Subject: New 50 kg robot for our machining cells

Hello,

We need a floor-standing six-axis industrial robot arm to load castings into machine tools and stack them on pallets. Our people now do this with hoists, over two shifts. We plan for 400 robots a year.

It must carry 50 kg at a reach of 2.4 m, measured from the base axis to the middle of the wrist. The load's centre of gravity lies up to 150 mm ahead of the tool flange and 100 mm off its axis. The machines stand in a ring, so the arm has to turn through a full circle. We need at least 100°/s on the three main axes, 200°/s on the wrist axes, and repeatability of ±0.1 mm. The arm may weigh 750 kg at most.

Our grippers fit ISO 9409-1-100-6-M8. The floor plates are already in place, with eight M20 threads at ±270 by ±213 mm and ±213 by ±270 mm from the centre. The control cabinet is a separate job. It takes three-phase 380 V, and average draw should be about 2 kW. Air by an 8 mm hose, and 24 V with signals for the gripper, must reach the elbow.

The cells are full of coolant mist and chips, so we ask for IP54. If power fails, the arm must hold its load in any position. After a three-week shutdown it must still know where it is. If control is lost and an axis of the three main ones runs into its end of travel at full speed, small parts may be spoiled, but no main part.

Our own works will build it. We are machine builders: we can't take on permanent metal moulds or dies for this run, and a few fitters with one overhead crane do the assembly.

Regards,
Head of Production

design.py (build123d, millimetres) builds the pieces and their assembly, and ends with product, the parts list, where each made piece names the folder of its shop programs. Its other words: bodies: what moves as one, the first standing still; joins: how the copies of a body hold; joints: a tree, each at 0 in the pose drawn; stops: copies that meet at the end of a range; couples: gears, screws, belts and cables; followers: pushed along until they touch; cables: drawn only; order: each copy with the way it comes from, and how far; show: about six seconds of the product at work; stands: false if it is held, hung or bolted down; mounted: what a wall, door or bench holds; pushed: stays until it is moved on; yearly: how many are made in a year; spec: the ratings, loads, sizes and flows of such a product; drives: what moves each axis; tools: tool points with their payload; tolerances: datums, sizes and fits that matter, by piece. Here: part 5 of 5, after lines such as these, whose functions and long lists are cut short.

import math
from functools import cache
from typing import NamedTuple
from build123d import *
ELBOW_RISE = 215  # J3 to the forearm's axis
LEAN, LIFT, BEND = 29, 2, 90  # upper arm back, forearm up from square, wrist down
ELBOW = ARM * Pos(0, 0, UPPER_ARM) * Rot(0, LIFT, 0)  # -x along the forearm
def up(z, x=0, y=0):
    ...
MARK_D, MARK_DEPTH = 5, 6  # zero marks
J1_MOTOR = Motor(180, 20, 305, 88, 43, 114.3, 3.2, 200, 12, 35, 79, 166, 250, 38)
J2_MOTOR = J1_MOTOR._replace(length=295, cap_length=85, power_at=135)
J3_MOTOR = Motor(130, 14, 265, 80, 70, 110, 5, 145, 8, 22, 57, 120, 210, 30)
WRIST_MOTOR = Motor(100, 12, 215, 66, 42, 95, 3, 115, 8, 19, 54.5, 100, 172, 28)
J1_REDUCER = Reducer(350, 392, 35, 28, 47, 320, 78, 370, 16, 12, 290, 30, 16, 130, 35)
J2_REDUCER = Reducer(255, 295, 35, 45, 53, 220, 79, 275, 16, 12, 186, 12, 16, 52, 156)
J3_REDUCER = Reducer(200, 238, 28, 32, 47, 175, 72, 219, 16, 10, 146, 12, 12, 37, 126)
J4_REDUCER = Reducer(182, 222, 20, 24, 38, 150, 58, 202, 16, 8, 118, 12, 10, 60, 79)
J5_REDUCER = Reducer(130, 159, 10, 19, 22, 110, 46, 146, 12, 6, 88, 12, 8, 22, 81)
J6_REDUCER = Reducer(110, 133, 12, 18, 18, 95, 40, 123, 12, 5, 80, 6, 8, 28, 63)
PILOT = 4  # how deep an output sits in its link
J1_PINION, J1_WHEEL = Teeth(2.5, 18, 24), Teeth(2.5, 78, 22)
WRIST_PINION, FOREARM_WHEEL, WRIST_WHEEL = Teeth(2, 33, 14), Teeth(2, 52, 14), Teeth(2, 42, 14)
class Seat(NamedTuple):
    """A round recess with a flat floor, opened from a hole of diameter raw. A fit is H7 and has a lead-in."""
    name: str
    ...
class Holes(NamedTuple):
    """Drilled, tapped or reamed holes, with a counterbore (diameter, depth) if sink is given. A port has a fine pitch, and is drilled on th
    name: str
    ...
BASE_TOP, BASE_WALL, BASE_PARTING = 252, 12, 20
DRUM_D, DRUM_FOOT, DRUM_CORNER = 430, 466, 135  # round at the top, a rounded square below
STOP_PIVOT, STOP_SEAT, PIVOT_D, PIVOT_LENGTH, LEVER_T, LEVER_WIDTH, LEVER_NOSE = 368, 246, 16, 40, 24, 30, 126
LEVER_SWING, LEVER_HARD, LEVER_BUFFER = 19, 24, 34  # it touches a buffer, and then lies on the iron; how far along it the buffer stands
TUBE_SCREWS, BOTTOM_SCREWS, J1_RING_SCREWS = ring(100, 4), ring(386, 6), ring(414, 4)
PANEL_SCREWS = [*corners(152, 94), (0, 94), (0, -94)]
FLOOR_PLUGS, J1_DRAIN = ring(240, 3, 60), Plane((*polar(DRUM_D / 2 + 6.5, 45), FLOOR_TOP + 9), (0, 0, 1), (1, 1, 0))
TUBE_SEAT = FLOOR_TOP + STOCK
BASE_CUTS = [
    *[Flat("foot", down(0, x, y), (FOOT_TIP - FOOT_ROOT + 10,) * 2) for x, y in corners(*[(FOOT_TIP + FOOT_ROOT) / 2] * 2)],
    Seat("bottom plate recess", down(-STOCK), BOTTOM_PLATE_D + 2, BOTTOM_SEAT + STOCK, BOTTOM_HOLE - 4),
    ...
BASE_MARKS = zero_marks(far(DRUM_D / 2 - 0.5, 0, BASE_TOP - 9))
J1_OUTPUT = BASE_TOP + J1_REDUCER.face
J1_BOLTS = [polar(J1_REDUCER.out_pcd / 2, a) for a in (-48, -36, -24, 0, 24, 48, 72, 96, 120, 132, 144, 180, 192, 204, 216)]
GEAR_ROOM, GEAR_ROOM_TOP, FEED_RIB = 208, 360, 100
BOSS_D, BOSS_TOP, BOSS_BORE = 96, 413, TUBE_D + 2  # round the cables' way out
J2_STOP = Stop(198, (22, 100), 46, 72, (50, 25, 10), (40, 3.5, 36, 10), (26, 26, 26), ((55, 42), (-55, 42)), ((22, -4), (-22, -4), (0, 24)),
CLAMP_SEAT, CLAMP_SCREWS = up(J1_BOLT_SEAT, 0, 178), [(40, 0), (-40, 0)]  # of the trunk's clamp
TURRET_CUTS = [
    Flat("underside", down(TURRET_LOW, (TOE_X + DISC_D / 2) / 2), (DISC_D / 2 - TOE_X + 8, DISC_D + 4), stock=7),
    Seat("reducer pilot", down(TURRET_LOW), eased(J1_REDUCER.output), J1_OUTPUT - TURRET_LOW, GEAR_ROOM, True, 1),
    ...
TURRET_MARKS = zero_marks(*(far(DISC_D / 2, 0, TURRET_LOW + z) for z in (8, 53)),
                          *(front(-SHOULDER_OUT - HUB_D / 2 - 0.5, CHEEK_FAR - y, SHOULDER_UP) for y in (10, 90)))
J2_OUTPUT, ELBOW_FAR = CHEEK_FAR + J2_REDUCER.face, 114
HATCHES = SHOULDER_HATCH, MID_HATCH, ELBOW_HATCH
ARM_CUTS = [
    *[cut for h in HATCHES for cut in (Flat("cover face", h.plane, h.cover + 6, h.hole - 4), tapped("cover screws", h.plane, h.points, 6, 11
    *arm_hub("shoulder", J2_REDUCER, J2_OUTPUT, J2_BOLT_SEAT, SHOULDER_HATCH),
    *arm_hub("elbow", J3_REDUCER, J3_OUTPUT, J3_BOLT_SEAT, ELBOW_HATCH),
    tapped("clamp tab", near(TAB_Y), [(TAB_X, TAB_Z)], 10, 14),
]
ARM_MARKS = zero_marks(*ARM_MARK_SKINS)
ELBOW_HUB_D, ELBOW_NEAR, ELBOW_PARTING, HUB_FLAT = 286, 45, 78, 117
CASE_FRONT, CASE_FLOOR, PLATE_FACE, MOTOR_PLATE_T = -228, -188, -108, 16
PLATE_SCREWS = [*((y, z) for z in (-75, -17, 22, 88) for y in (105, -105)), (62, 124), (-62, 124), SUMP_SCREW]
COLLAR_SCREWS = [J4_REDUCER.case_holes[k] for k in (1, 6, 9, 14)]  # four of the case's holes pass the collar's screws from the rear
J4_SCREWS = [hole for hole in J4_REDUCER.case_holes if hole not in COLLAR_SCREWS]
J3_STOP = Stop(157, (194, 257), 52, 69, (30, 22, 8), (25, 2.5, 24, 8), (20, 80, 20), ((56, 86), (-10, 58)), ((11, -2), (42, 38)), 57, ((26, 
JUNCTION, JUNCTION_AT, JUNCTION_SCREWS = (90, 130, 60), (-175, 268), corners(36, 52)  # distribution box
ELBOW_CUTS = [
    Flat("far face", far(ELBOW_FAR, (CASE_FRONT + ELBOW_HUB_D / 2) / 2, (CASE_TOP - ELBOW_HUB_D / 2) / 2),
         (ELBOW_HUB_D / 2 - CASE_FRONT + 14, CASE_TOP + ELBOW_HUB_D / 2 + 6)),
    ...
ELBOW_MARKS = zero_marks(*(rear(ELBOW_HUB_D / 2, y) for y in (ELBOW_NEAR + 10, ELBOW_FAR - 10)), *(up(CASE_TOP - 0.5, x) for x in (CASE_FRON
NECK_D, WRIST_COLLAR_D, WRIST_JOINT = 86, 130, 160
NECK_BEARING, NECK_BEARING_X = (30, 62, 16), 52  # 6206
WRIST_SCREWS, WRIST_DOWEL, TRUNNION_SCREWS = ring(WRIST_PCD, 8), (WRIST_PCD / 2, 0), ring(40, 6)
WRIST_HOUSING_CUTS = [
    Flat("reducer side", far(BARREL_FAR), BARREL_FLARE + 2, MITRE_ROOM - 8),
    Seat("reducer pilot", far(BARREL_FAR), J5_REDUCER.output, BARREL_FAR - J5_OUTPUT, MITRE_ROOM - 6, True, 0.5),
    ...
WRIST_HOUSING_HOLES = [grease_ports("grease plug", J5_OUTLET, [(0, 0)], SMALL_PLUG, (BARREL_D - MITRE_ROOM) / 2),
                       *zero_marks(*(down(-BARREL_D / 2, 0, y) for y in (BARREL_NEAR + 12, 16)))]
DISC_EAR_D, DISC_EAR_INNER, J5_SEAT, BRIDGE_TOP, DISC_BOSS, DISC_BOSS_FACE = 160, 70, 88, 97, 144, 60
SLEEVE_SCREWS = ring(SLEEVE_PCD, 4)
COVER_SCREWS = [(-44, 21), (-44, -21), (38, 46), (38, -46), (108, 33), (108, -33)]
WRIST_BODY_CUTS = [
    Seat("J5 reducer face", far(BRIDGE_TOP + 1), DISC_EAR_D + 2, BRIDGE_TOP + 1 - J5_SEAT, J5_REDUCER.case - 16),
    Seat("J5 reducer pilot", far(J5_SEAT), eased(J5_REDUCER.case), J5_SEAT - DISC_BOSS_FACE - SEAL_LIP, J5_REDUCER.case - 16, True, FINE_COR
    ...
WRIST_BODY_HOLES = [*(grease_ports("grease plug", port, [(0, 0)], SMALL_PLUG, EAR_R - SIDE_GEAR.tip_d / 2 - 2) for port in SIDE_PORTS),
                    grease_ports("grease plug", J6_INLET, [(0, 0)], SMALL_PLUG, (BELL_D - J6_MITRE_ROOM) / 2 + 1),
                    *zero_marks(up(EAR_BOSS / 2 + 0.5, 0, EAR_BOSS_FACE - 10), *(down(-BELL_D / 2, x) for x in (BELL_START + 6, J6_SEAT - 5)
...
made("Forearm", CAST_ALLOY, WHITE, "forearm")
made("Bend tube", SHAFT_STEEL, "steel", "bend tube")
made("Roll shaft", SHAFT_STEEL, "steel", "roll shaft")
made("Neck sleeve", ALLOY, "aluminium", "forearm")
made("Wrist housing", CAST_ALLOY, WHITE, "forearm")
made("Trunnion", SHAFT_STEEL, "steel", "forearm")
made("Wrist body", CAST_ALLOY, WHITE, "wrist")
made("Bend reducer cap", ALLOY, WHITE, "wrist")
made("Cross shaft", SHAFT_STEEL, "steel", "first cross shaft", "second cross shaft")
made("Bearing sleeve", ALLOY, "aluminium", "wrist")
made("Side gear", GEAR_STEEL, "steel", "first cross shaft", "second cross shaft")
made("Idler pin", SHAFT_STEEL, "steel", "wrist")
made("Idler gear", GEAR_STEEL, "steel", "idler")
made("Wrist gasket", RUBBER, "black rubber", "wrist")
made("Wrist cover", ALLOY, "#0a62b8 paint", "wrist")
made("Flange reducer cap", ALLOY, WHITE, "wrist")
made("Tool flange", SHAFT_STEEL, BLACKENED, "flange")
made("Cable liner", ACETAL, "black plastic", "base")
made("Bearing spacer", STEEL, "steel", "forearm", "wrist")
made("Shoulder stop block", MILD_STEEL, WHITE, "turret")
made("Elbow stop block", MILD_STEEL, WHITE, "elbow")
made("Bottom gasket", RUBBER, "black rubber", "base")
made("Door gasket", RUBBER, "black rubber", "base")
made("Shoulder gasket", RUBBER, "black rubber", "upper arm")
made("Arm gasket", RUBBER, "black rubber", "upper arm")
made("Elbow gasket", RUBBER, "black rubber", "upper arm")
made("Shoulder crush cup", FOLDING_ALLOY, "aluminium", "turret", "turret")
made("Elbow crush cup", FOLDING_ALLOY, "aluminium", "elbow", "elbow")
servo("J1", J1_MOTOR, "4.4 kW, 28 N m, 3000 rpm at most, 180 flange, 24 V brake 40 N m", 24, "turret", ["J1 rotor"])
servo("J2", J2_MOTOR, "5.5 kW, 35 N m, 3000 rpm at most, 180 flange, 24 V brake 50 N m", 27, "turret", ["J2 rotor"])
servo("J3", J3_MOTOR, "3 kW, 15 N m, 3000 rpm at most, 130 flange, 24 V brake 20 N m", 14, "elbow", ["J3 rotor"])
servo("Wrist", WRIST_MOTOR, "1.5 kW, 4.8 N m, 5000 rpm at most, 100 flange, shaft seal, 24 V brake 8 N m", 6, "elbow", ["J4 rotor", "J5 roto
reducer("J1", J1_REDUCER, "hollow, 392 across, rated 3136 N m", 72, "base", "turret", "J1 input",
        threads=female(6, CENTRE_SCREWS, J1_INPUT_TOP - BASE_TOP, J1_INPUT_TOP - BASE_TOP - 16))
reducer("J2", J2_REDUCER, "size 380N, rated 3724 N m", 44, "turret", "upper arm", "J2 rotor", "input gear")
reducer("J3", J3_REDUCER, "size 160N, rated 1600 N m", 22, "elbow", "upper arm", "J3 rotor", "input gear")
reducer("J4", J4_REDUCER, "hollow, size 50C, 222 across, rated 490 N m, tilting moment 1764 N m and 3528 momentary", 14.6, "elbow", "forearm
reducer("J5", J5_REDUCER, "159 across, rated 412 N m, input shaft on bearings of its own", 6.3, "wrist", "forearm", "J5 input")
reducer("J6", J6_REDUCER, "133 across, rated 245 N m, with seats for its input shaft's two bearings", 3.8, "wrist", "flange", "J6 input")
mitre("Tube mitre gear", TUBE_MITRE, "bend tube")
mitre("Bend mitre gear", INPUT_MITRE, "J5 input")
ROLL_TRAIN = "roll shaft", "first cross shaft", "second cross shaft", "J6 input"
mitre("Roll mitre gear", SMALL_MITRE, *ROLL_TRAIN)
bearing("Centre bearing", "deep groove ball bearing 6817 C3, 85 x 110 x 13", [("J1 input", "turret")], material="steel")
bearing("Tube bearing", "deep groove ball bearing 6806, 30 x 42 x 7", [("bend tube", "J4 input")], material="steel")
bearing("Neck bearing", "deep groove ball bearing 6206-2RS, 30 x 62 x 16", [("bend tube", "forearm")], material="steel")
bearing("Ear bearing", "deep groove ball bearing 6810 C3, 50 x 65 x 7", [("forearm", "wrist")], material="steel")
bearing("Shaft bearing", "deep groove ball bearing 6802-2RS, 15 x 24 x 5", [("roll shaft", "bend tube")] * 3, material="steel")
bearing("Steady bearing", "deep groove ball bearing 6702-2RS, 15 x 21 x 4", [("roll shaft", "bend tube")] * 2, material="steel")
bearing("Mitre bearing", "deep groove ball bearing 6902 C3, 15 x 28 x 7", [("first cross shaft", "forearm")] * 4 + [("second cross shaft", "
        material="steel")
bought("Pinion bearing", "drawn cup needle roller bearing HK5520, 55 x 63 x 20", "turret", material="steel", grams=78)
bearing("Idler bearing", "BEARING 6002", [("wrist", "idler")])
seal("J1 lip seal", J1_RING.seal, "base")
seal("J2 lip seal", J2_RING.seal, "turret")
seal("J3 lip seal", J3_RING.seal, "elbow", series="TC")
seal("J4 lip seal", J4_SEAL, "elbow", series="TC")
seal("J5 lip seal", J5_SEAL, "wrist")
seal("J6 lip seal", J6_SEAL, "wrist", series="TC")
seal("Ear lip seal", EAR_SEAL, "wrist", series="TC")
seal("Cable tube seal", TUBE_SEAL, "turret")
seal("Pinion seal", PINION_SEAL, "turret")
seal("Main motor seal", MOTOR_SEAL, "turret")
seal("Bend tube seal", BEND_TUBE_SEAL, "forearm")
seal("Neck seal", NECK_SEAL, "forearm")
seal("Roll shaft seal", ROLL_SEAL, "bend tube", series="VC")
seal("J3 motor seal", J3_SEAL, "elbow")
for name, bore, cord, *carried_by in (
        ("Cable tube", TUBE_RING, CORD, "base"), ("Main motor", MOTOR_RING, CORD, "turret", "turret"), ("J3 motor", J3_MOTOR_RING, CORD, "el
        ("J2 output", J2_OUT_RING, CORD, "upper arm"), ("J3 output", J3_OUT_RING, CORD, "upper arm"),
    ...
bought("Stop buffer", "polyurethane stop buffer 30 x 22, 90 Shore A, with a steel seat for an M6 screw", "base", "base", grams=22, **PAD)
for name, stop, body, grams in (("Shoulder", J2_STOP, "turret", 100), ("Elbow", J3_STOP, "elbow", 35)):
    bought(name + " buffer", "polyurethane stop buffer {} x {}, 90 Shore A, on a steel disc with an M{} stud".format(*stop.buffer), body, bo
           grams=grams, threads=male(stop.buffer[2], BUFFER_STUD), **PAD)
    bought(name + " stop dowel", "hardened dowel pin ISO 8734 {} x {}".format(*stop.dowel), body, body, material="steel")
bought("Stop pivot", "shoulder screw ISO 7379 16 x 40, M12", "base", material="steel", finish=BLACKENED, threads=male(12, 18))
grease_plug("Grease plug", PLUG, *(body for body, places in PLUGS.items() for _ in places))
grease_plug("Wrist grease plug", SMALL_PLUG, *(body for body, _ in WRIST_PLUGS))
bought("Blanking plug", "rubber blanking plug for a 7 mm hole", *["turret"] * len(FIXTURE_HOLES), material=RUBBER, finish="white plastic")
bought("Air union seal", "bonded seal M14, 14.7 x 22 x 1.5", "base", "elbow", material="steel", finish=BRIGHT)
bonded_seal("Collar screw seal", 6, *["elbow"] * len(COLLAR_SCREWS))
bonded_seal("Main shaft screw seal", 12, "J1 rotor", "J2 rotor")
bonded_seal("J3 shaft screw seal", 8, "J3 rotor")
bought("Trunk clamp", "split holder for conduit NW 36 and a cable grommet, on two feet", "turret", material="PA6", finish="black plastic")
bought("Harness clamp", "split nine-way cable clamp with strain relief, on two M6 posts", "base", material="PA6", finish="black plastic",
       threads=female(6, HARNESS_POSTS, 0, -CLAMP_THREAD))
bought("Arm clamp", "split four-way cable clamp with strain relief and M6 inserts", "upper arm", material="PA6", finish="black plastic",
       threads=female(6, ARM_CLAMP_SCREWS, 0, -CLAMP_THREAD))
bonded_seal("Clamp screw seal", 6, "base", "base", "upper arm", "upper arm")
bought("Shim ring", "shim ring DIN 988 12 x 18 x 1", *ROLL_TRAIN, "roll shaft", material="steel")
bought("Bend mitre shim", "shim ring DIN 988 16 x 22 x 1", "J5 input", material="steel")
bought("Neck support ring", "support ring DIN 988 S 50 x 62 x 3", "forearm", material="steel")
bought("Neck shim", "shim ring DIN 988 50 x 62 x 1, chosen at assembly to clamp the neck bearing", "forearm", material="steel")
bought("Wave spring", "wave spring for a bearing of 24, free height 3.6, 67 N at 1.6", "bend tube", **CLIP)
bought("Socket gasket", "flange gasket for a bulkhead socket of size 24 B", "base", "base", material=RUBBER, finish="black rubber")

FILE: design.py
bought("Power socket", "keyed heavy-duty bulkhead socket, size 24 B: six motors to 40 A at 500 V, six 24 V brakes and earth",
       "base", material="aluminium", finish="grey paint", grams=420)
bought("Signal socket", "keyed heavy-duty bulkhead socket, size 24 B: 108 contacts for encoders, thermal protectors and the tool", "base", material="aluminium", finish="grey paint", grams=380)
bought("Air union", "push-in bulkhead union M14 x 1 for 8 mm hose", "base", "elbow", material="brass", finish="nickel", threads=male(AIR_D, 18, 1))
bought("Air union nut", "lock nut M14 x 1", "base", material="brass", finish="nickel", threads=female(AIR_D, [(0, 0)], 0, 5, 1))
GLAND_BODIES = "upper arm", "upper arm", "elbow"
bought("Conduit gland", "swivel gland M50 x 1.5 for corrugated conduit NW 36, with a seat for a cable grommet", *GLAND_BODIES, material="PA6", finish="black plastic",
       threads=male(GLAND_D, GLAND_THREAD, GLAND_PITCH))
bought("Gland gasket", "flat gasket for an M50 gland, 50 x 58 x 1", *GLAND_BODIES, material=RUBBER, finish="black rubber")
bought("Gland nut", "lock nut M50 x 1.5", *GLAND_BODIES[:2], material="PA6", finish="black plastic", threads=female(GLAND_D, [(0, 0)], 0, GLAND_NUT, GLAND_PITCH))
bought("Cable grommet", "split five-hole cable grommet with strain relief", "turret", *GLAND_BODIES, material=RUBBER, finish="black rubber")
bought("Cable tube grommet", "split nine-hole cable sealing insert with strain relief", "turret", material=RUBBER, finish="black rubber")
bought("Distribution box", "sealed die-cast distribution box with shielded terminals and keyed sockets, 500 V 25 A",
       "elbow", material="aluminium", finish=WHITE, grams=750,
       threads=[*female(GLAND_D, [BOX_GLAND], JUNCTION[2], JUNCTION[2] - BOX_LID, GLAND_PITCH),
                {"male": False, "d": AIR_D, "pitch": 1, "from": list(BOX_AIR.origin), "to": list(BOX_AIR.offset(-UNION_THREAD).origin)}])
bought("Board standoff", "blind self-clinching standoff M3 x 8", *["base"] * 4, material="steel", finish=BRIGHT,
       threads=female(3, [(0, 0)], STANDOFF[1], STANDOFF[1] - STANDOFF_THREAD))
bonded_seal("Earth stud seal", 6, "base")
bought("Earth nut", "ISO4032 M6", "base", finish=BRIGHT)
bought("Earth lock washer", "serrated lock washer DIN 6798 A 6.4", "base", "base", "upper arm", "upper arm", material="spring steel", finish=BRIGHT)
bought("Earth lug", "ring cable lug DIN 46234 6-6", "base", "base", "upper arm", "upper arm", material="copper", finish="tin")
bought("Motor plate dowel", "ISO2338 6x20", "elbow", "elbow")
bought("Wrist dowel", "ISO2338 6x20", "forearm")
bought("Tube key", "parallel key DIN 6885 A 5 x 5 x 10", "bend tube", "bend tube", material="steel")
bought("Shaft key", "parallel key DIN 6885 A 4 x 4 x 12", *ROLL_TRAIN, material="steel")
bought("Bend mitre key", "parallel key DIN 6885 A 5 x 5 x 16", "J5 input", material="steel")
bought("Gear key", "parallel key DIN 6885 A 4 x 4 x 18", *ROLL_TRAIN[:3], material="steel")
bought("Forearm gear circlip", "circlip DIN 471 55 x 2", "J4 input", **CLIP)
bought("Bend gear circlip", "circlip DIN 471 30 x 1.5", "bend tube", **CLIP)
bought("Gear circlip", "circlip DIN 471 12 x 1", *ROLL_TRAIN[:3], **CLIP)
bought("Idler circlip", "circlip DIN 471 15 x 1", "wrist", **CLIP)
bought("Bearing circlip", "snap ring SB 28 x 1.2, without lugs", "forearm", "wrist", "flange", **CLIP)
bought("Idler bearing circlip", "circlip DIN 472 32 x 1.2", "idler", **CLIP)

# Cap screws are of class 12.9; all that turn or carry a link are set with thread locker.
screws("Bottom plate screw", "ISO7380 M6x12", len(BOTTOM_SCREWS), "base", BRIGHT)
screws("Panel screw", "ISO7380 M6x12", len(PANEL_SCREWS), "base", BRIGHT)
screws("Socket screw", "ISO7380 M4x10", 8, "base", BRIGHT)
screws("Earth stud", "ISO7380 M6x16", 1, "base", BRIGHT)
screws("Earth screw", "ISO7380 M6x12", 1, ("base", "upper arm", "upper arm"), BRIGHT)
screws("Clamp screw", "ISO7380 M6x12", 2, ("base", "upper arm"), BRIGHT)
screws("Door screw", "ISO7380 M4x8", 4, "base", BRIGHT)
screws("Board screw", "ISO7380 M3x6", 4, "base", BRIGHT)
screws("Cable tube screw", "ISO4762 M6x16", 4, "base")
screws("Shoulder stop block screw", "ISO4762 M12x80", len(J2_STOP.screws), "turret")
screws("Elbow stop block screw", "ISO4762 M12x80", len(J3_STOP.screws), "elbow")
screws("Buffer screw", "ISO4762 M6x25", 2, "base", BRIGHT)
screws("Trunk clamp screw", "ISO4762 M6x100", 2, "turret", BRIGHT)
screws("J1 case screw", "ISO4762 M12x55", J1_REDUCER.case_count, "base")
screws("Seal ring screw", "ISO4762 M6x70", 4, ("base", "turret", "elbow"), BRIGHT)
screws("Centre gear screw", "ISO4762 M6x25", len(CENTRE_SCREWS), "J1 input")
screws("Turret bolt", "ISO4762 M16x90", len(J1_BOLTS), "turret", BRIGHT)
screws("Stop dog screw", "ISO4026 M8x20", 1, "turret")
screws("Swivel pinion screw", "ISO4762 M12x90", 1, "J1 rotor")
screws("Main motor screw", "ISO4762 M12x40", 8, "turret")
screws("J2 input gear screw", "ISO4762 M12x70", 1, "J2 rotor")
screws("J2 case screw", "ISO4762 M12x55", J2_REDUCER.case_count, "turret")
screws("Shoulder bolt", "ISO4762 M16x45", J2_REDUCER.out_count, "upper arm")
screws("Arm cover screw", "ISO7380 M6x12", sum(hatch.screws for hatch in HATCHES), "upper arm", BRIGHT)
screws("J3 input gear screw", "ISO4762 M8x70", 1, "J3 rotor")
screws("J3 case screw", "ISO4762 M10x50", J3_REDUCER.case_count, "elbow")
screws("Elbow bolt", "ISO4762 M12x40", J3_REDUCER.out_count, "upper arm")
screws("J3 motor screw", "ISO4762 M8x25", 4, "elbow")
screws("Distribution box screw", "ISO4762 M5x16", 4, "elbow", BRIGHT)
screws("Motor plate screw", "ISO4762 M6x20", len(PLATE_SCREWS), "elbow", BRIGHT)
screws("Wrist motor screw", "ISO4762 M8x25", 12, "elbow")
screws("Pinion screw with thread lock", "ISO4762 M6x25", 1, ("J4 rotor", "J5 rotor", "J6 rotor"))
screws("J4 case screw", "ISO4762 M8x30", len(J4_SCREWS), "elbow")
screws("Collar screw", "ISO4762 M6x65", len(COLLAR_SCREWS), "elbow")
screws("Forearm bolt", "ISO4762 M10x90", J4_REDUCER.out_count, "forearm")
screws("Wrist screw", "ISO4762 M8x30", len(WRIST_SCREWS), "forearm", WHITE)
screws("Mitre set screw", "ISO4026 M4x5", 1, ("bend tube", *ROLL_TRAIN))
screws("Bend mitre set screw", "ISO4026 M4x12", 1, "J5 input")
screws("J5 output screw", "ISO4762 M8x70", J5_REDUCER.out_count, "forearm")
screws("J5 case screw", "ISO4762 M6x30", J5_REDUCER.case_count, "wrist", BRIGHT)
screws("Trunnion screw", "ISO4762 M4x40", len(TRUNNION_SCREWS), "forearm")
screws("Bearing sleeve screw", "ISO7380 M3x10", len(SLEEVE_SCREWS), "wrist")
screws("Idler pin screw", "ISO4762 M6x30", 1, "wrist")
screws("Wrist cover screw", "ISO7380 M4x12", len(COVER_SCREWS), "wrist", BRIGHT)
screws("J6 case screw", "ISO4762 M5x35", J6_REDUCER.case_count, "wrist", BRIGHT)
screws("Tool flange screw", "ISO4762 M8x25", J6_REDUCER.out_count, "flange")


def at(frame, x=0, y=0, z=0):
    return [round(v, 3) for v in (frame * Pos(x, y, z)).position]


def way(frame, x=0, y=0, z=1):
    return [round(v, 6) for v in ((frame * Pos(x, y, z)).position - frame.position).normalized()]


def hinge(name, on, moves, frame, z=0, **more):
    return {"name": name, "type": "hinge", "on": on, "moves": moves, "at": at(frame, z=z), "axis": way(frame), **more}


def spun(body, on, frame, z=0):
    return hinge(body, on, body, frame, z)


def geared(follows, drive, ratio, follower, driver, **more):
    return {"follows": follows, "drive": drive, "ratio": ratio, "between": [follower, driver], **more}


# Ranges count from the pose as drawn. Positive J2 leans back, positive J3 lifts the forearm, positive J5 bends the tool up.
JOINTS = [
    hinge("J1", "base", "turret", J1_UNIT, 20, range=[-180, 180]),
    hinge("J2", "turret", "upper arm", J2_UNIT, 10, range=[-135 - LEAN, 90 - LEAN]),
    hinge("J3", "upper arm", "elbow", J3_UNIT, 10, range=[-80 - LIFT, 170 - LIFT]),
    hinge("J4", "elbow", "forearm", ALONG, CASE_FRONT, range=[-190, 190]),
    hinge("J5", "forearm", "wrist", BEND_INPUT, 0, range=[-125 + BEND, 125 + BEND]),
    hinge("J6", "wrist", "flange", J6_UNIT, 0, range=[-360, 360]),
    hinge("swinging stop", "base", "swinging stop", LEVER, LEVER_T / 2, range=[-LEVER_SWING, LEVER_SWING], holds_by="load"),  # the turret's dog swings it, and it lies where it is left
    spun("J1 input", "turret", J1_UNIT, 40),
    spun("J1 rotor", "turret", J1_DRIVE, 100),
    spun("J2 rotor", "turret", J2_DRIVE, 100),
    spun("J3 rotor", "elbow", J3_DRIVE, 100),
    spun("J4 input", "elbow", ALONG, CASE_FRONT),
    *[spun(f"J{k + 4} rotor", "elbow", drive, 100) for k, drive in enumerate(WRIST_DRIVES)],
    spun("J5 input", "forearm", BEND_INPUT, 75),
    spun("bend tube", "forearm", NECK, NECK_BEARING_X + 8),
    spun("J6 input", "wrist", J6_UNIT),
    spun("second cross shaft", "wrist", CROSS[1], 50),
    spun("idler", "wrist", IDLER_AT, 8),
    spun("first cross shaft", "forearm", CROSS[0], 50),
    spun("roll shaft", "forearm", NECK, BEND_TIP + 2),
]
J1_STAGE, WRIST_STAGE = J1_WHEEL.count / J1_PINION.count, WRIST_WHEEL.count / WRIST_PINION.count

# The wrist is a differential: the J5 motor also turns with J4, and the J6 motor with J4 and J5. Each couple names one drive
COUPLES = [
    geared("J1 input", "J1", J1_REDUCER.ratio, "J1 reducer input-1", "J1 reducer output-1", unit=True),
    geared("J1 rotor", "J1 input", -J1_STAGE, "Swivel pinion-1", "Centre gear-1"),
    geared("J2 rotor", "J2", -J2_REDUCER.ratio, "J2 reducer input gear-1", "J2 reducer output-1", unit=True),
    geared("J3 rotor", "J3", J3_REDUCER.ratio, "J3 reducer input gear-1", "J3 reducer output-1", unit=True),
    geared("J4 input", "J4", -J4_REDUCER.ratio, "J4 reducer input-1", "J4 reducer output-1", unit=True),
    geared("J4 rotor", "J4 input", -FOREARM_WHEEL.count / WRIST_PINION.count, "Forearm pinion-1", "Forearm gear-1"),
    geared("J5 input", "J5", 1 - J5_REDUCER.ratio, "J5 reducer input-1", "J5 reducer case-1", unit=True),  # its carrier stands, and its case turns
    geared("bend tube", "J5 input", -1, "Tube mitre gear-1", "Bend mitre gear-1"),
    geared("J5 rotor", "bend tube", -WRIST_STAGE, "Wrist pinion-1", "Bend gear-1"),
    geared("J6 input", "J6", J6_REDUCER.ratio, "J6 reducer input-1", "J6 reducer output-1", unit=True),
    geared("second cross shaft", "J6 input", -1, "Roll mitre gear-3", "Roll mitre gear-4"),
    geared("idler", "second cross shaft", -1, "Idler gear-1", "Side gear-2"),
    geared("first cross shaft", "idler", -1, "Side gear-1", "Idler gear-1"),
    geared("roll shaft", "first cross shaft", -1, "Roll mitre gear-1", "Roll mitre gear-2"),
    geared("J6 rotor", "roll shaft", -WRIST_STAGE, "Wrist pinion-2", "Roll gear-1"),
]


def drive(joint, motor, copy, rated, peak, speed, **more):
    return {"joint": joint, "by": [f"{motor} motor stator-{copy}", f"{motor} motor rotor-{copy}"],
            "rated": rated, "peak": peak, "speed": speed, "brake": True, **more}


# Rated: the motor's torque through its gearing at 80%, or the reducer's rating if that is less. Peak: what the reducer allows. J4's drive is set below both.
DRIVES = [
    drive("J1", "J1", 1, 3100, 7800, 118),
    drive("J2", "J2", 1, 3700, 9300, 115),
    drive("J3", "J3", 1, 1500, 4000, 140),
    drive("J4", "Wrist", 1, 400, 1000, 240),
    drive("J5", "Wrist", 2, 380, 1000, 250, **{"with": "J4"}),
    drive("J6", "Wrist", 3, 245, 610, 355, **{"with": "J4"}),  # and with J5
]

ROLL_SHAFTS = ["Roll shaft-1", *COPIES["Cross shaft"], "J6 reducer input-1"]
PRESSED = [
    ("Centre bearing inner ring-1", "Centre gear-1"), ("Tube bearing inner ring-1", "Bend tube-1"),
    ("Neck bearing inner ring-1", "Bend tube-1"), ("Ear bearing outer ring-1", "Wrist body-1"),
    ("Pinion bearing-1", "Turret-1"), ("Wrist dowel-1", "Wrist housing-1"),
    *((pin, "Turret-1") for pin in COPIES["Shoulder stop dowel"]), *((pin, "Elbow housing-1") for pin in COPIES["Elbow stop dowel"]),
    ("Cable liner-1", "Cable tube-1"), ("Cable tube grommet-1", "Turret-1"), ("Idler bearing outer ring-1", "Idler gear-1"),
    ("Neck seal-1", "Neck sleeve-1"), ("Roll shaft seal-1", "Bend tube-1"), *zip(COPIES["Cable grommet"], ["Trunk clamp-1", *COPIES["Conduit gland"]]),
    *((race, "Roll shaft-1") for race in COPIES["Shaft bearing inner ring"] + COPIES["Steady bearing inner ring"]),
    *zip(COPIES["Mitre bearing inner ring"], ["Cross shaft-1"] * 4 + ["Cross shaft-2"] * 4 + ["J6 reducer input-1"] * 2),
    *((plug, "Turret-1") for plug in COPIES["Blanking plug"]),
    *zip(COPIES["Shaft key"], ROLL_SHAFTS), *zip(COPIES["Gear key"], ROLL_SHAFTS), ("Bend mitre key-1", "J5 reducer input-1"),
    *((key, "Bend tube-1") for key in COPIES["Tube key"]), *((pin, "Elbow housing-1") for pin in COPIES["Motor plate dowel"]),
    *((post, "Battery door-1") for post in COPIES["Board standoff"]),
    ("J1 lip seal-1", "Base seal ring-1"), ("J2 lip seal-1", "Shoulder seal ring-1"), ("J3 lip seal-1", "Elbow seal ring-1"),
    ("J4 lip seal-1", "Forearm collar-1"), ("J5 lip seal-1", "Wrist body-1"),
    ("J6 lip seal-1", "Flange reducer cap-1"), ("Ear lip seal-1", "Wrist body-1"), ("Cable tube seal-1", "Turret-1"), ("Main motor seal-1", "Turret-1"),
    ("Pinion seal-1", "Turret-1"), ("Bend tube seal-1", "Forearm-1"), ("J3 motor seal-1", "Elbow housing-1"),
]
SNAPPED = [
    ("Forearm gear circlip-1", "J4 reducer input-1"), ("Bend gear circlip-1", "Bend tube-1"),
    *zip(COPIES["Gear circlip"], ROLL_SHAFTS), ("Bearing circlip-3", "J6 reducer output-1"), ("Idler circlip-1", "Idler pin-1"),
    ("Idler bearing circlip-1", "Idler gear-1"), ("Bearing circlip-1", "Trunnion-1"), ("Bearing circlip-2", "Bearing sleeve-1"),
]
JOINS = [*([*pair, "press"] for pair in PRESSED), *([*pair, "snap"] for pair in SNAPPED),
         *([*pair, "glue"] for pair in zip(COPIES["Roll mitre gear"], ROLL_SHAFTS)),  # oil-proof retaining compound
         *([cup, joint + " stop block-1", "glue"] for joint in ("Shoulder", "Elbow") for cup in COPIES[joint + " crush cup"])]


# ---------------------------------------------------------------- order of assembly
def put(what, direction=None, travel=60):
    """A step: a piece's copies, or a list of copies."""
    copies = COPIES.get(what, [what]) if isinstance(what, str) else list(what)
    return {"put": copies, **({"from": direction, "travel": travel} if direction else {})}


def group(name, *steps_aside):
    return {"group": name, "steps": list(steps_aside)}


def plugs(body):
    return [copy for copy in COPIES["Grease plug"] if copy in BODIES[body]]


def motor_parts(name, copy=1):
    return [f"{name} motor {part}-{copy}" for part in ("stator", "rotor", "brake", "encoder")]


def reducer_parts(name):
    return [copy for part in ("case", "output", "input") for copy in COPIES.get(f"{name} reducer {part}", [])]


def rings(name, copy=1):
    return [f"{name} inner ring-{copy}", f"{name} outer ring-{copy}"]


UP, DOWN, REAR, FRONT, FAR, NEAR = [0, 0, 1], [0, 0, -1], [1, 0, 0], [-1, 0, 0], [0, 1, 0], [0, -1, 0]
AFT, FORE, TOOLWARD, INWARD = way(ALONG), way(ALONG, z=-1), way(TOOL), way(TOOL, z=-1)
key_side = lambda frame: way(frame, 1, 0, 0)
screw_side = lambda frame: way(frame, -1, 0, 0)


def cross_shaft_steps(k):
    slide = lambda n, side: put(rings("Mitre bearing", 4 * k + n), side, 50)
    return [put(f"Cross shaft-{k + 1}"), slide(2, FAR), slide(1, FAR), put(f"Bearing spacer-{k + 1}", NEAR, 60), slide(3, NEAR),
            slide(4, NEAR), put(f"Shim ring-{k + 2}", FAR, 25), put([f"Shaft key-{k + 2}", f"Gear key-{k + 2}"], key_side(CROSS[k]), 10)]


def pinion_steps(k, pinion):
    return [group(f"J{k + 3} drive", put(motor_parts("Wrist", k)), put(pinion, FORE, 50), put(f"End washer-{k}", FORE, 20),
                  put(f"Pinion screw with thread lock-{k}", FORE, 40)),
            put(f"Wrist motor O-ring-{k}", AFT, 15), put(f"@J{k + 3} drive", AFT, 90), put(COPIES["Wrist motor screw"][4 * k - 4:4 * k], AFT, 30)]


def stop_steps(joint, cups):
    ends = [put(f"{joint} {part}-{k + 1}", way(cup), 20) for part in ("crush cup", "buffer") for k, cup in enumerate(cups)]
    return [put(joint + " stop dowel", FAR, 30), group(joint.lower() + " stop", put(joint + " stop block-1"), *ends),
            put(f"@{joint.lower()} stop", FAR, 35), put(joint + " stop block screw", FAR, 100)]


def gland_steps(k):
    return [put(f"Gland gasket-{k}", FAR, 10), put(f"Conduit gland-{k}", FAR, 20), put(f"Cable grommet-{k + 1}", FAR, 45)]


WRIST_PLUG_STEPS = [put(copy, way(at), 15) for copy, (_, at) in zip(COPIES["Wrist grease plug"], WRIST_PLUGS)]
WRIST_STEPS = [
    put("Wrist body-1"), put("Idler pin-1", NEAR, 30), put("Idler pin screw-1", NEAR, 45), put("Ear lip seal-1", NEAR, 55),
    put(rings("Ear bearing"), NEAR, 50), group("neck", put("Wrist housing-1"), WRIST_PLUG_STEPS[0]), put("@neck", INWARD, 150),
    group("first cross shaft", *cross_shaft_steps(0)),
    group("trunnion", put("Trunnion-1"), put("@first cross shaft", NEAR, 70), put("Bearing circlip-1", NEAR, 30)),
    put("@trunnion", NEAR, 90), put("Trunnion screw", NEAR, 50), put("Roll mitre gear-2", FAR, 140), put("Mitre set screw-3", screw_side(CROSS[0]), 170),
    group("second cross shaft", *cross_shaft_steps(1)),
    group("cartridge", put("Bearing sleeve-1"), put("@second cross shaft", NEAR, 70), put("Bearing circlip-2", NEAR, 30),
          put("Roll mitre gear-3", FAR, 25), put("Mitre set screw-4", screw_side(CROSS[1]), 10)),
    put("@cartridge", NEAR, 95), put("Bearing sleeve screw", NEAR, 35), put("Side gear", NEAR, 30),
    group("idler", put("Idler gear-1"), put(rings("Idler bearing"), FAR, 15), put("Idler bearing circlip-1", FAR, 10)),
    put("@idler", NEAR, 25), put(["Idler circlip-1", "Gear circlip-2", "Gear circlip-3"], NEAR, 15),
    put("Wrist gasket-1", NEAR, 15), put("Wrist cover-1", NEAR, 15), put("Wrist cover screw", NEAR, 20),
    put("J5 lip seal-1", FAR, 50), put("J5 case O-ring-2", FAR, 20),
    group("J5 reducer", put(reducer_parts("J5")), put("J5 output O-ring-1", NEAR, 30), put("Bend mitre shim-1", NEAR, 30),
          put("Bend mitre key-1", key_side(BEND_INPUT), 10), put("Bend mitre gear-1", NEAR, 30), put("Bend mitre set screw-1", screw_side(BEND_INPUT), 20)),
    put("@J5 reducer", FAR, 90), put("J5 output screw", FAR, 85), put("J5 case O-ring-1", FAR, 25), put("Bend reducer cap-1", FAR, 30),
    put("J5 case screw", FAR, 50),
    group("J6 input", put("J6 reducer input-1"), put(rings("Mitre bearing", 9), INWARD, 35), put(rings("Mitre bearing", 10), TOOLWARD, 15)),
    group("J6 reducer", put(reducer_parts("J6")[:2]), put("@J6 input", INWARD, 55), put("Bearing circlip-3", INWARD, 30), put("Shim ring-4", INWARD, 25),
          put("Shaft key-4", key_side(ROLL_INPUT), 10), put("Roll mitre gear-4", INWARD, 25), put("Mitre set screw-5", screw_side(ROLL_INPUT), 10)),
    put("J6 case O-ring-1", TOOLWARD, 30), put("@J6 reducer", TOOLWARD, 70), put("J6 case O-ring-2", TOOLWARD, 35),
    group("J6 cap", put("Flange reducer cap-1"), put("J6 lip seal-1", INWARD, 25)),
    put("@J6 cap", TOOLWARD, 35), put("J6 case screw", TOOLWARD, 40), put("Tool flange-1", TOOLWARD, 15), put("Tool flange screw", TOOLWARD, 40),
    *WRIST_PLUG_STEPS[1:],
    group("roll shaft", put("Roll shaft-1"), put(rings("Steady bearing", 1), FORE, 140), put("Roll shaft seal-1", FORE, 40), put(rings("Shaft bearing", 2), FORE, 35),
          put(rings("Shaft bearing", 1), FORE, 30), put("Shim ring-1", FORE, 25), put("Shaft key-1", key_side(ROLL_NECK), 10), put("Roll mitre gear-1", FORE, 25),
          put("Mitre set screw-2", screw_side(ROLL_NECK), 10)),
    group("long shafts", put("Bend tube-1"), put(rings("Neck bearing"), FORE, 45), put("Tube key-1", key_side(NECK), 10), put("Neck support ring-1", FORE, 30),
          put("Tube mitre gear-1", FORE, 30), put("Mitre set screw-1", screw_side(NECK), 12), put("@roll shaft", FORE, 900),
          put(rings("Steady bearing", 2), AFT, 150), put("Wave spring-1", AFT, 40), put(rings("Shaft bearing", 3), AFT, 40)),
    put("@long shafts", AFT, 160), group("neck sleeve", put("Neck sleeve-1"), put("Neck seal-1", FORE, 15)), put("@neck sleeve", AFT, 850),
    put("Neck shim-1", AFT, 760), put("Neck O-ring-1", AFT, 760), put("Wrist dowel-1", AFT, 20),
]
ELBOW_STEPS = [
    put("Elbow housing-1"), put("Motor plate dowel", AFT, 20), put("J4 case O-ring-1", FORE, 10), put(reducer_parts("J4"), FORE, 80), put("J4 case screw", FORE, 40),
    put("J4 case O-ring-2", FORE, 65), put("Forearm collar-1", FORE, 65),
    put("Collar screw seal", AFT, 80), put("Collar screw", AFT, 150), put("J4 output O-ring-1", FORE, 10),
    put("J4 lip seal-1", FORE, 25), group("forearm tube", put("Forearm-1"), put("Bend tube seal-1", AFT, 20)), put("@forearm tube", FORE, 15), put("Forearm bolt", AFT, 190),
    put("Forearm gear-1", AFT, 70), put("Forearm gear circlip-1", AFT, 55),
    group("wrist", *WRIST_STEPS), put("@wrist", FORE, 770),
    *[{"put": [screw], "path": [[35 * v for v in AFT], [100 * v for v in way(NECK, *place, 0)]]} for screw, place in zip(COPIES["Wrist screw"], WRIST_SCREWS)],
    put(rings("Tube bearing"), AFT, 65), put("Tube key-2", key_side(NECK), 10), put("Shim ring-5", AFT, 35), put("Gear key-1", key_side(ROLL_NECK), 10),
    put("Bend gear-1", AFT, 60), put("Bend gear circlip-1", AFT, 40), put("Roll gear-1", AFT, 35), put("Gear circlip-1", AFT, 10),
    put("Motor plate-1", AFT, 20), put("Motor plate screw", AFT, 30),
    *pinion_steps(1, "Forearm pinion-1"), *pinion_steps(2, "Wrist pinion-1"), *pinion_steps(3, "Wrist pinion-2"),
    put(plugs("elbow")[:3], NEAR, 15), put(plugs("elbow")[3:], FAR, 15), put("J3 motor seal-1", NEAR, 25),
    put("J3 case O-ring-1", FAR, 10), put(reducer_parts("J3"), FAR, 40), put("J3 case screw", FAR, 55),
    group("elbow ring", put("Elbow seal ring-1"), put("J3 nose O-ring-1", NEAR, 50)), put("@elbow ring", FAR, 80), put(COPIES["Seal ring screw"][8:], FAR, 85),
    put("J3 lip seal-1", FAR, 25), put("J3 output O-ring-1", FAR, 10), *stop_steps("Elbow", J3_CUPS),
    group("box", put("Distribution box-1"), put("Air union seal-2", FORE, 10), put("Air union-2", FORE, 25)),
    put("@box", FAR, 20), put("Distribution box screw", FAR, 70), *gland_steps(3),
]
UNDER_HUB = 4  # bolts that go in from the side
ORDER = [
    put("Base-1"), put(plugs("base")[:-1], DOWN, 15), put(plugs("base")[-1:], way(J1_DRAIN.location), 15),
    put("Cable tube O-ring-1", UP), put("Cable tube-1", UP, 80), put("Cable tube screw", UP), put("Cable liner-1", UP, 220),
    put("J1 case O-ring-1", UP, 160), put(reducer_parts("J1"), UP, 190), put("J1 case screw", UP), put("Centre gear-1", UP, 80),
    put("Centre gear screw", UP, 40), put(rings("Centre bearing"), UP, 50),
    put("J1 flange O-ring-1", UP, 160), put("Base seal ring-1", UP, 160), put(COPIES["Seal ring screw"][:4], UP, 85), put("J1 lip seal-1", UP, 100),
    put("Stop buffer", UP, 80), put("Buffer screw", UP, 90), put("Swinging stop-1", UP, 80), put("Stop pivot-1", UP, 110),
    group("turret", put("Turret-1"), put("Cable tube seal-1", DOWN, 70), put("Stop dog-1", DOWN, 90), put("Stop dog screw-1", NEAR, 25),
          put("Blanking plug", UP, 20), put(plugs("turret"), NEAR, 15),
          put("Pinion bearing-1", UP, 120), put("Pinion seal-1", UP, 25), put("Main motor seal-1", NEAR, 25)),
    put("@turret", UP, 130), put(COPIES["Turret bolt"][:-UNDER_HUB], UP, 550),
    *[{"put": [bolt], "path": [[0, 0, 96], [-150, -250, 0]]} for bolt in COPIES["Turret bolt"][-UNDER_HUB:]], put("Main motor O-ring-1", UP, 10),
    {"put": ["Cable tube grommet-1"], "path": [[0, 0, INSERT_DEPTH + 6], [200, 200, 0]]}, put("Trunk clamp-1", UP, 20), put("Trunk clamp screw", UP, 110), put("Cable grommet-1", FAR, 45),
    group("J1 drive", put(motor_parts("J1")), put("Swivel pinion-1", DOWN, 80), put("Main shaft screw seal-1", DOWN, 25), put("Swivel pinion screw-1", DOWN, 110)),
    put("@J1 drive", UP, 170), put(COPIES["Main motor screw"][:4], UP, 45),
    put("J2 case O-ring-1", FAR, 10), put(reducer_parts("J2"), FAR, 60), put("J2 case screw", FAR), put("J2 flange O-ring-1", FAR, 90),
    put("Shoulder seal ring-1", FAR, 90), put(COPIES["Seal ring screw"][4:8], FAR, 85),
    put("J2 lip seal-1", FAR, 25), put("J2 output O-ring-1", FAR, 10), *stop_steps("Shoulder", J2_CUPS),
    put("Upper arm-1", FAR), put("Shoulder bolt", FAR, 140), put("Main motor O-ring-2", NEAR, 20),
    group("J2 drive", put(motor_parts("J2")), put("J2 reducer input gear-1", FAR, 80), put("Main shaft screw seal-2", FAR, 10), put("J2 input gear screw-1", FAR, 75)),
    put("@J2 drive", NEAR, 160), put(COPIES["Main motor screw"][4:], NEAR, 45),
    group("forearm", *ELBOW_STEPS), put("@forearm", NEAR), put("Elbow bolt", FAR, 110), put("J3 motor O-ring-1", NEAR, 10),
    group("J3 drive", put(motor_parts("J3")), put("J3 reducer input gear-1", FAR), put("J3 shaft screw seal-1", FAR, 10), put("J3 input gear screw-1", FAR, 75)),
    put("@J3 drive", NEAR, 130), put("J3 motor screw", NEAR, 30),
    put(plugs("upper arm"), FAR, 120), put(["Shoulder gasket-1", "Arm gasket-1", "Elbow gasket-1"], FAR, 20),
    put(COPIES["Earth lock washer"][2:], FAR, 100), put(COPIES["Earth lug"][2:], FAR, 100), put(COPIES["Earth screw"][1:], FAR, 110),
    group("arm cover", put("Arm cover-1"), put("Arm clamp-1", NEAR, 10), put(COPIES["Clamp screw seal"][2:], FAR, 10), put(COPIES["Clamp screw"][2:], FAR, 20)),
    *(group(name.lower(), put(name + "-1"), *gland_steps(k), put(f"Gland nut-{k}", NEAR, 15)) for k, name in ((1, "Shoulder cover"), (2, "Elbow cover"))),
    put("@arm cover", FAR, 60), put("@shoulder cover", FAR, 20), put("@elbow cover", FAR, 20), put("Arm cover screw", FAR, 20),
    put("Earth lock washer-2", REAR, 80), put("Earth lug-2", REAR, 80), put("Earth screw-1", REAR, 80),
    group("panel", put("Connector panel-1"), put("Earth stud seal-1", REAR, 10), put("Earth stud-1", REAR, 25), put("Air union seal-1", REAR, 10),
          put("Socket gasket", REAR, 10), put(["Power socket-1", "Signal socket-1"], REAR, 30), put("Socket screw", REAR, 30), put("Air union-1", REAR, 25),
          put("Air union nut-1", FRONT, 20), put("Earth lock washer-1", FRONT, 20), put("Earth lug-1", FRONT, 20), put("Earth nut-1", FRONT, 20),
          put("Harness clamp-1", FRONT, 20), put(COPIES["Clamp screw seal"][:2], REAR, 10), put(COPIES["Clamp screw"][:2], REAR, 20)),
    put("Panel gasket-1", REAR, 10), put("@panel", REAR, 110), put("Panel screw", REAR, 20),
    group("door", put("Battery door-1"), put("Board standoff", REAR, 15), put("Battery board-1", FRONT, 10), put("Board screw", FRONT, 10)),
    put("Door gasket-1", REAR, 10), put("@door", REAR, 40), put("Door screw", REAR, 20),
    put("Bottom gasket-1", DOWN, 20), put("Bottom plate-1", DOWN, 20), put("Bottom plate screw", DOWN, 20),
]


# ---------------------------------------------------------------- harness
WORLD = Location()


def cable(d, *points, finish="black rubber"):
    """Each point: body, frame, place, direction."""
    return {"d": d, "finish": finish, "through": [[body, at(frame, *place), way(frame, *heading)] for body, frame, place, heading in points]}


def along(body, frames, place=(0, 0)):
    return [(body, frame, place, UP) for frame in frames]


def bend(start, radius, angle, toward=0, step=30):
    """Frames along an arc that leaves a frame along z, and turns toward an angle from its x."""
    count = math.ceil(abs(angle) / step)
    return [start * spin(toward) * Pos(radius, 0) * Rot(0, angle * k / count, 0) * Pos(-radius, 0) * spin(-toward) for k in range(count + 1)]


def loop(start, end, reach):
    """Frames of a U between two grommets that face the same way: it runs out straight as far as y = reach, and twists evenly from the one to the other."""
    across = (start.inverse() * end).position
    toward, radius = math.degrees(math.atan2(across.Y, across.X)), math.hypot(across.X, across.Y) / 2
    arc = bend(at_z(start, reach - start.position.Y), radius, 180, toward)
    x = (arc[-1].inverse() * end * Pos(1, 0)).position
    twist = math.degrees(math.atan2(x.Y, x.X))
    return [frame * spin(twist * k / (len(arc) - 1)) for k, frame in enumerate(arc)]


DRUM_BEND, FAN = 75, 2.5  # the bundle's bends, and how much wider it is where it comes in from the box
DRUM_RISE = bend(up(TUBE_SEAT + LINER_LOW).location, DRUM_BEND, -90, 180)
DRUM_LOOP = bend(DRUM_RISE[-1], DRUM_BEND, -180, -90)[:0:-1] + DRUM_RISE[::-1]


def riser(name, *onward, **more):
    """A cable from the panel, in a slack turn round the drum, and up the liner. Only the harness clamp and the turret's insert hold it. Between them lies 1 m,
    so the panel comes 0.25 m off the box, and J1 twists it by 180 degrees a metre, which torsion cable bears for life."""
    (d, (x, y)), place = TUBE_WAYS[name], HARNESS_WAYS[name]
    start = (*AIR_INLET, PANEL_T + UNION_SEAL[2] - 18) if name == "air" else (*place, SOCKET_SEAT - SOCKET_DEPTH)
    clamped = [("base", PANEL_AT, (*place, -depth), DOWN) for depth in (HARNESS_STAND, HARNESS_STAND + CLAMP_T)]
    return cable(d, ("base", PANEL_AT, start, DOWN), *clamped, ("base", WORLD, (220, -20 - FAN * y, 115 - FAN * x), FRONT), *along("base", DRUM_LOOP, (x, y)),
                 ("turret", WORLD, (x, y, BOSS_TOP + INSERT_RIM), UP), *onward, **more)


def plug(body, frame, motor, power, side):
    """A lead's end, in the side of a motor's angled plug."""
    d, out, z = motor_socket(motor, power)
    return body, frame, (out - 0.42 * d, side * d / 2, z), (0, -side, 0)


def terminal(socket, y, z):
    return "base", PANEL_AT, (SOCKETS[socket][0] + y, z, SOCKET_SEAT - SOCKET_DEPTH), UP


# At J2 and at J3 the trunk hangs in a conduit, in a U of 0.7 m that ends on the joint's axis. It is laid untwisted at mid-range,
# so J2 twists it by 160 degrees a metre either way and J3 by 175; it bends on nine diameters, and the conduit turns in its glands.
# The glands of J3 stand 346 apart, so that its conduit, hanging free, bends on 3.5 diameters.
J2_LOOP, J3_LOOP = loop(GRIPS[0], GRIPS[1], 325), loop(GRIPS[2], GRIPS[3], 335)
through = lambda grip: [at_z(grip, side * GRIP_LENGTH / 2) for side in (-1, 1)]
INTO_ARM, OUT_OF_ARM = bend(at_z(GRIPS[1], GRIP_LENGTH / 2 + 4), 48, 90), bend(at_z(GRIPS[2], -GRIP_LENGTH / 2 - 4), 48, -90)[::-1]


def to_shoulder(name):
    """Over the turret to its clamp, and round the loop to the gland on J2."""
    place, (x, y) = TRUNK[name][1], TUBE_WAYS[name][1]
    radius = CLAMP_SEAT.origin.Z + CLAMP_LEVEL - place[0] - BOSS_TOP - INSERT_RIM
    return [*along("turret", bend(up(BOSS_TOP + INSERT_RIM, x, y).location, radius, 90, 90)[1:]),
            *along("turret", [*through(GRIPS[0]), *J2_LOOP], place), *along("upper arm", through(GRIPS[1]), place)]


def from_elbow(name):
    """From the gland on J3 round the loop, to the terminals or the air union in the distribution box."""
    a, b = place = TRUNK[name][1]
    if name == "air":
        end = [*along("elbow", bend(GRIPS[3] * Pos(a, b, GRIP_LENGTH / 2 + 10), 24, 90)[:-1]), ("elbow", AIR_POINTS[1], (0, 0, UNION_SEAL[2] - 18), UP)]
    else:
        end = [("elbow", JUNCTION_PLACE, (BOX_GLAND[0] - a, BOX_GLAND[1] + b, BOX_TERMINALS), DOWN)]
    return [*along("upper arm", through(GRIPS[2]), place), *along("elbow", [*J3_LOOP, *through(GRIPS[3])], place), *end]


def trunk(name, **more):
    place = TRUNK[name][1]
    clamped = [("upper arm", HATCH_COVERS[1], (ARM_CLAMP_WAYS[name], y, -ARM_CLAMP_LEVEL), NEAR) for y in (CLAMP_T / 2, -CLAMP_T / 2)]
    return riser(name, *to_shoulder(name), *along("upper arm", INTO_ARM, place), *clamped, *along("upper arm", OUT_OF_ARM, place), *from_elbow(name), **more)


def conduit(start, first, frames, last, end):
    """From the grommet on one link to that on the next."""
    return cable(CONDUIT_D, *along(start, through(first)[1:]), *along(*frames), *along(end, through(last)[:1]), finish="black plastic")


def lug_end(body, k, heading):
    return body, EARTH_POINTS[k], (LUG_LENGTH, 0, LOCK_T + 3), heading

def lead(name, *points):
    """From the distribution box to a motor on the elbow."""
    d, y, z = LEADS[name]
    return cable(d, ("elbow", ELBOW, (JUNCTION_AT[0] + JUNCTION[0] / 2, y, z), REAR),
                 *(("elbow", ELBOW, *point) if len(point) == 2 else point for point in points))


def on_turret(*points):
    return [("turret", WORLD, *point) for point in points]


def in_box(*points):
    return [("base", WORLD, *point) for point in points]


CHANNEL = ELBOW_RISE + 14  # between the upper wrist motor and the two lower ones
CABLES = [
    riser("J1 power", *on_turret(((40, -15, 490), (0.3, -0.2, 1)), ((85, -40, 620), (0.4, -0.6, 1))), plug("turret", J1_DRIVE, J1_MOTOR, True, 1)),
    riser("J1 signal", *on_turret(((45, -15, 640), (0.2, 0, 1))), plug("turret", J1_DRIVE, J1_MOTOR, False, 1)),
    riser("J2 power", *along("turret", bend(up(BOSS_TOP + INSERT_RIM, *TUBE_WAYS["J2 power"][1]).location, 45, 90, 205)[1:]),
          *on_turret(((-150, -75, 460), (-0.7, -0.7, 0.1)), ((-185, -150, 500), (-0.4, -0.7, 0.7))), plug("turret", J2_DRIVE, J2_MOTOR, True, 1)),
    riser("J2 signal", *on_turret(((-90, -95, 460), (-0.5, -0.8, 0.1)), ((-165, -195, 500), (-0.6, -0.8, 0.3)), ((-200, -240, 520), (-1, -1, 0.5))),
          plug("turret", J2_DRIVE, J2_MOTOR, False, 1)),
    trunk("power"),
    trunk("signal"),
    trunk("tool"),
    trunk("air", finish="black plastic"),
    riser("earth", *to_shoulder("earth"), lug_end("upper arm", 2, FRONT), finish="green plastic"),
    cable(TRUNK["earth"][0], lug_end("upper arm", 3, REAR), *from_elbow("earth"), finish="green plastic"),
    conduit("turret", GRIPS[0], ("turret", J2_LOOP), GRIPS[1], "upper arm"),
    conduit("upper arm", GRIPS[2], ("elbow", J3_LOOP), GRIPS[3], "elbow"),
    lead("J4 power", ((-30, 95, 350), (0.5, -0.8, 0.3)), plug("elbow", WRIST_DRIVES[0], WRIST_MOTOR, True, -1)),
    lead("J4 signal", ((30, 95, 340), (0.7, -0.7, 0.2)), plug("elbow", WRIST_DRIVES[0], WRIST_MOTOR, False, -1)),
    lead("J5 power", ((-45, 80, CHANNEL), NEAR), ((-8, -92, CHANNEL), NEAR), plug("elbow", WRIST_DRIVES[1], WRIST_MOTOR, True, -1)),
    lead("J5 signal", ((64, 80, CHANNEL), NEAR), ((64, -85, CHANNEL), NEAR), plug("elbow", WRIST_DRIVES[1], WRIST_MOTOR, False, -1)),
    lead("J6 power", plug("elbow", WRIST_DRIVES[2], WRIST_MOTOR, True, 1)),
    lead("J6 signal", plug("elbow", WRIST_DRIVES[2], WRIST_MOTOR, False, 1)),
    lead("J3 power", ((22, 60, CHANNEL), NEAR), ((22, -5, 175), DOWN), ((40, -10, 110), (0.4, -0.3, -0.85)), plug("elbow", J3_DRIVE, J3_MOTOR, True, 1)),
    lead("J3 signal", ((44, 70, CHANNEL), NEAR), ((44, 0, 185), DOWN), ((62, -60, 92), (0.1, -0.95, -0.3)), plug("elbow", J3_DRIVE, J3_MOTOR, False, 1)),
    cable(4, ("base", DOOR_FACE, (*BOARD_PLUG, STANDOFF[1] + BOARD_T), UP), *in_box(((375, 20, 150), NEAR)), terminal(1, 0, 26)),
    cable(5, lug_end("base", 0, REAR), *in_box(((395, -115, 135), (-1, 0.4, -0.1)), ((380, -90, 120), (0.3, 0.9, -0.7))), terminal(0, -12, -32), finish="green plastic"),
    # The base's earth lead hangs in a service loop of 0.34 m, so that it is connected with the panel 0.25 m off the box.
    cable(5, lug_end("base", 1, REAR), *in_box(((395, -90, 70), (0.4, -0.6, -0.9)), ((405, -135, 70), (-0.1, -1, 0.9)), ((400, -140, 110), (-0.2, -0.1, 1)),
                                               ((380, -120, 185), (-0.6, 1, -0.1)), ((385, -85, 155), (0.6, 0.5, -0.7))), terminal(0, -12, 8), finish="green plastic"),
]


# ---------------------------------------------------------------- drawings
def marked(cuts):
    """The zero marks are reamed H7."""
    return [{"at": at(cut.plane.location, MARK_D / 2, 0, -4), "size": "H7"} for cut in cuts if cut.name == "zero mark"]


def fits(cuts, marks, face, register, bored=0.06, milled=0.08):
    """H7 on a housing's seats, and close positions on them and on its pins, which hold gear centres and keep bores in line; its datums are a point on a face, and the seat named.
    Seats over 100 are milled, not bored, and have a wider zone; dowels that go in as a pair have a closer one."""
    on_skin = lambda cut: at(cut.plane.location, cut.d / 2, 0, -(cut.depth + cut.lead) / 2)
    seats = [cut for cut in cuts if isinstance(cut, Seat) and cut.fit]
    dowels = [at(cut.plane.location, *point, -4) for cut in cuts if isinstance(cut, Holes) and cut.kind == "ream" and cut.name != "foot dowel holes" for point in cut.points]
    return {"general": "ISO 2768-mK", "datums": [face, on_skin(next(seat for seat in seats if seat.name == register))],
            "features": [*({"at": on_skin(seat), "size": "H7", "ra": 1.6, **({} if seat.name == register else {"position": bored if seat.d <= 100 else milled})} for seat in seats),
                         *({"at": point, "position": 0.05 if len(dowels) > 1 else bored} for point in dowels), *marked(marks)]}


TOLERANCES = {
    "Base": fits(BASE_CUTS, BASE_MARKS, [DRUM_D / 2 - 6, 0, BASE_TOP], "reducer pilot"),
    "Turret": fits(TURRET_CUTS, TURRET_MARKS, [GEAR_ROOM / 2 + 10, 0, J1_OUTPUT], "reducer pilot", milled=0.09),
    "Upper arm": fits(ARM_CUTS, ARM_MARKS, [J2_REDUCER.out_pcd / 2, J2_OUTPUT, 0], "shoulder pilot", milled=0.2),
    "Elbow housing": fits(ELBOW_CUTS, ELBOW_MARKS, [0, ELBOW_FAR, -ELBOW_HUB_D / 2 + 10], "J3 reducer pilot"),
    "Motor plate": fits(MOTOR_PLATE_CUTS, [], [0, 0, 0], "motor pilot"),
    "Forearm": fits(FOREARM_CUTS, FOREARM_HOLES, [J4_REDUCER.out_pcd / 2, 0, PILOT], "reducer pilot"),
    "Wrist housing": fits(WRIST_HOUSING_CUTS, WRIST_HOUSING_HOLES, [WRIST_JOINT, WRIST_COLLAR_D / 2 - 10, 0], "bearing seat"),
    "Tool flange": {"general": "ISO 2768-mK", "datums": [[TOOL_D / 2 - 4, 0, TOOL_T], [TOOL_RECESS / 2, 0, TOOL_T - 3]],
                    "features": [{"at": [TOOL_RECESS / 2, 0, TOOL_T - 3], "size": "H7"}, {"at": [TOOL_D / 2, 0, TOOL_T - 4], "size": "h8"},
                                 {"at": [TOOL_PCD / 2, 0, TOOL_T - 5], "size": "H7"}, *marked(TOOL_MARKS)]},
    "Wrist body": fits(WRIST_BODY_CUTS, WRIST_BODY_HOLES, [J5_REDUCER.case_pcd / 2, J5_SEAT, 0], "J5 reducer pilot"),
}

product = {
    "name": "Six-axis industrial robot arm, 50 kg",
    "yearly": 400,
    "pieces": PIECES,
    "bodies": BODIES,
    "joins": JOINS,
    "joints": JOINTS,
    "couples": COUPLES,
    # J2 meets its buffers at 137 degrees forward and 92 back, J3 at 82 down and 173 up; the controller stops them before that.
    "stops": [{"joint": "swinging stop", "at": side * LEVER_SWING, "between": ["Swinging stop-1", pad]} for side, pad in zip((-1, 1), COPIES["Stop buffer"])],
    "followers": [{"joint": "swinging stop", "between": ["Swinging stop-1", "Stop dog-1"], "pushed": True}],
    "drives": DRIVES,
    "tools": [{"on": "Tool flange-1", "at": at(TOOL, z=TOOL_T), "payload_kg": 50}],
    # The cabinet, which is left out, holds the six servo drives, the 24 V supply and the two-channel stop circuit that cuts the drives and drops the brakes.
    # Motor rail: 3 x 380 V from the drives, by the power socket. J1 16 A (40 peak) and J2 20 A (50 peak) each have a 14 mm cable of 4 mm2;
    #   J3 7 A (21 peak) and the wrist motors 4.5 A (14 peak) share the 16 mm trunk (1.5 and 1 mm2) to the distribution box, and have a lead each from there.
    # Brake rail: 24 V, 5 A, from the drives' six brake outputs, by a pair in each power cable.
    # Encoder rail: 5 V, 1.2 A, from the drives' encoder inputs, by the signal socket; the thermal protectors share these cables. J1 and J2 have an 8 mm cable each, the others the 10 mm trunk.
    # Backup rail: 4.5 V, 0.6 mA, from three alkaline cells on the battery board, through a diode and a fuse, to the six encoders' turn counters, by the 4 mm lead to the signal socket.
    # Tool: 24 V, 2 A and signals by the 7 mm cable to a socket on the distribution box, and air at 6 bar by the 8 mm hose to the union beside it.
    # Earth: from the power socket to the base's own screw and the panel's stud, and by a core of each power cable to its motor.
    #   A 6 mm2 lead beside the trunk bonds the upper arm at a lug in its shoulder hub, and a second goes on from its elbow hub to the distribution box.
    "cables": CABLES,
    "order": ORDER,
    "tolerances": TOLERANCES,
    "show": [
        {"move": {"J1": 50, "J2": -62, "J3": 10, "J5": 22}, "seconds": 1.4},
        {"move": {"J1": 20, "J2": -20, "J3": 25, "J5": 10, "J6": 90}, "seconds": 1},
        {"move": {"J1": -130, "J2": -50, "J3": 30, "J4": 90, "J5": 50, "J6": -180}, "seconds": 2},
        {"move": {"J1": 0, "J2": 0, "J3": 0, "J4": 0, "J5": 0, "J6": 0}, "seconds": 1.6},
    ],
    "stands": False,
    "mounted": ["Base-1"],
    "spec": {"grams": 600000, "volts": 380, "watts": 2000, "ip": 54, "mates": [["Tool flange-1", "PCD 100"]]},
}
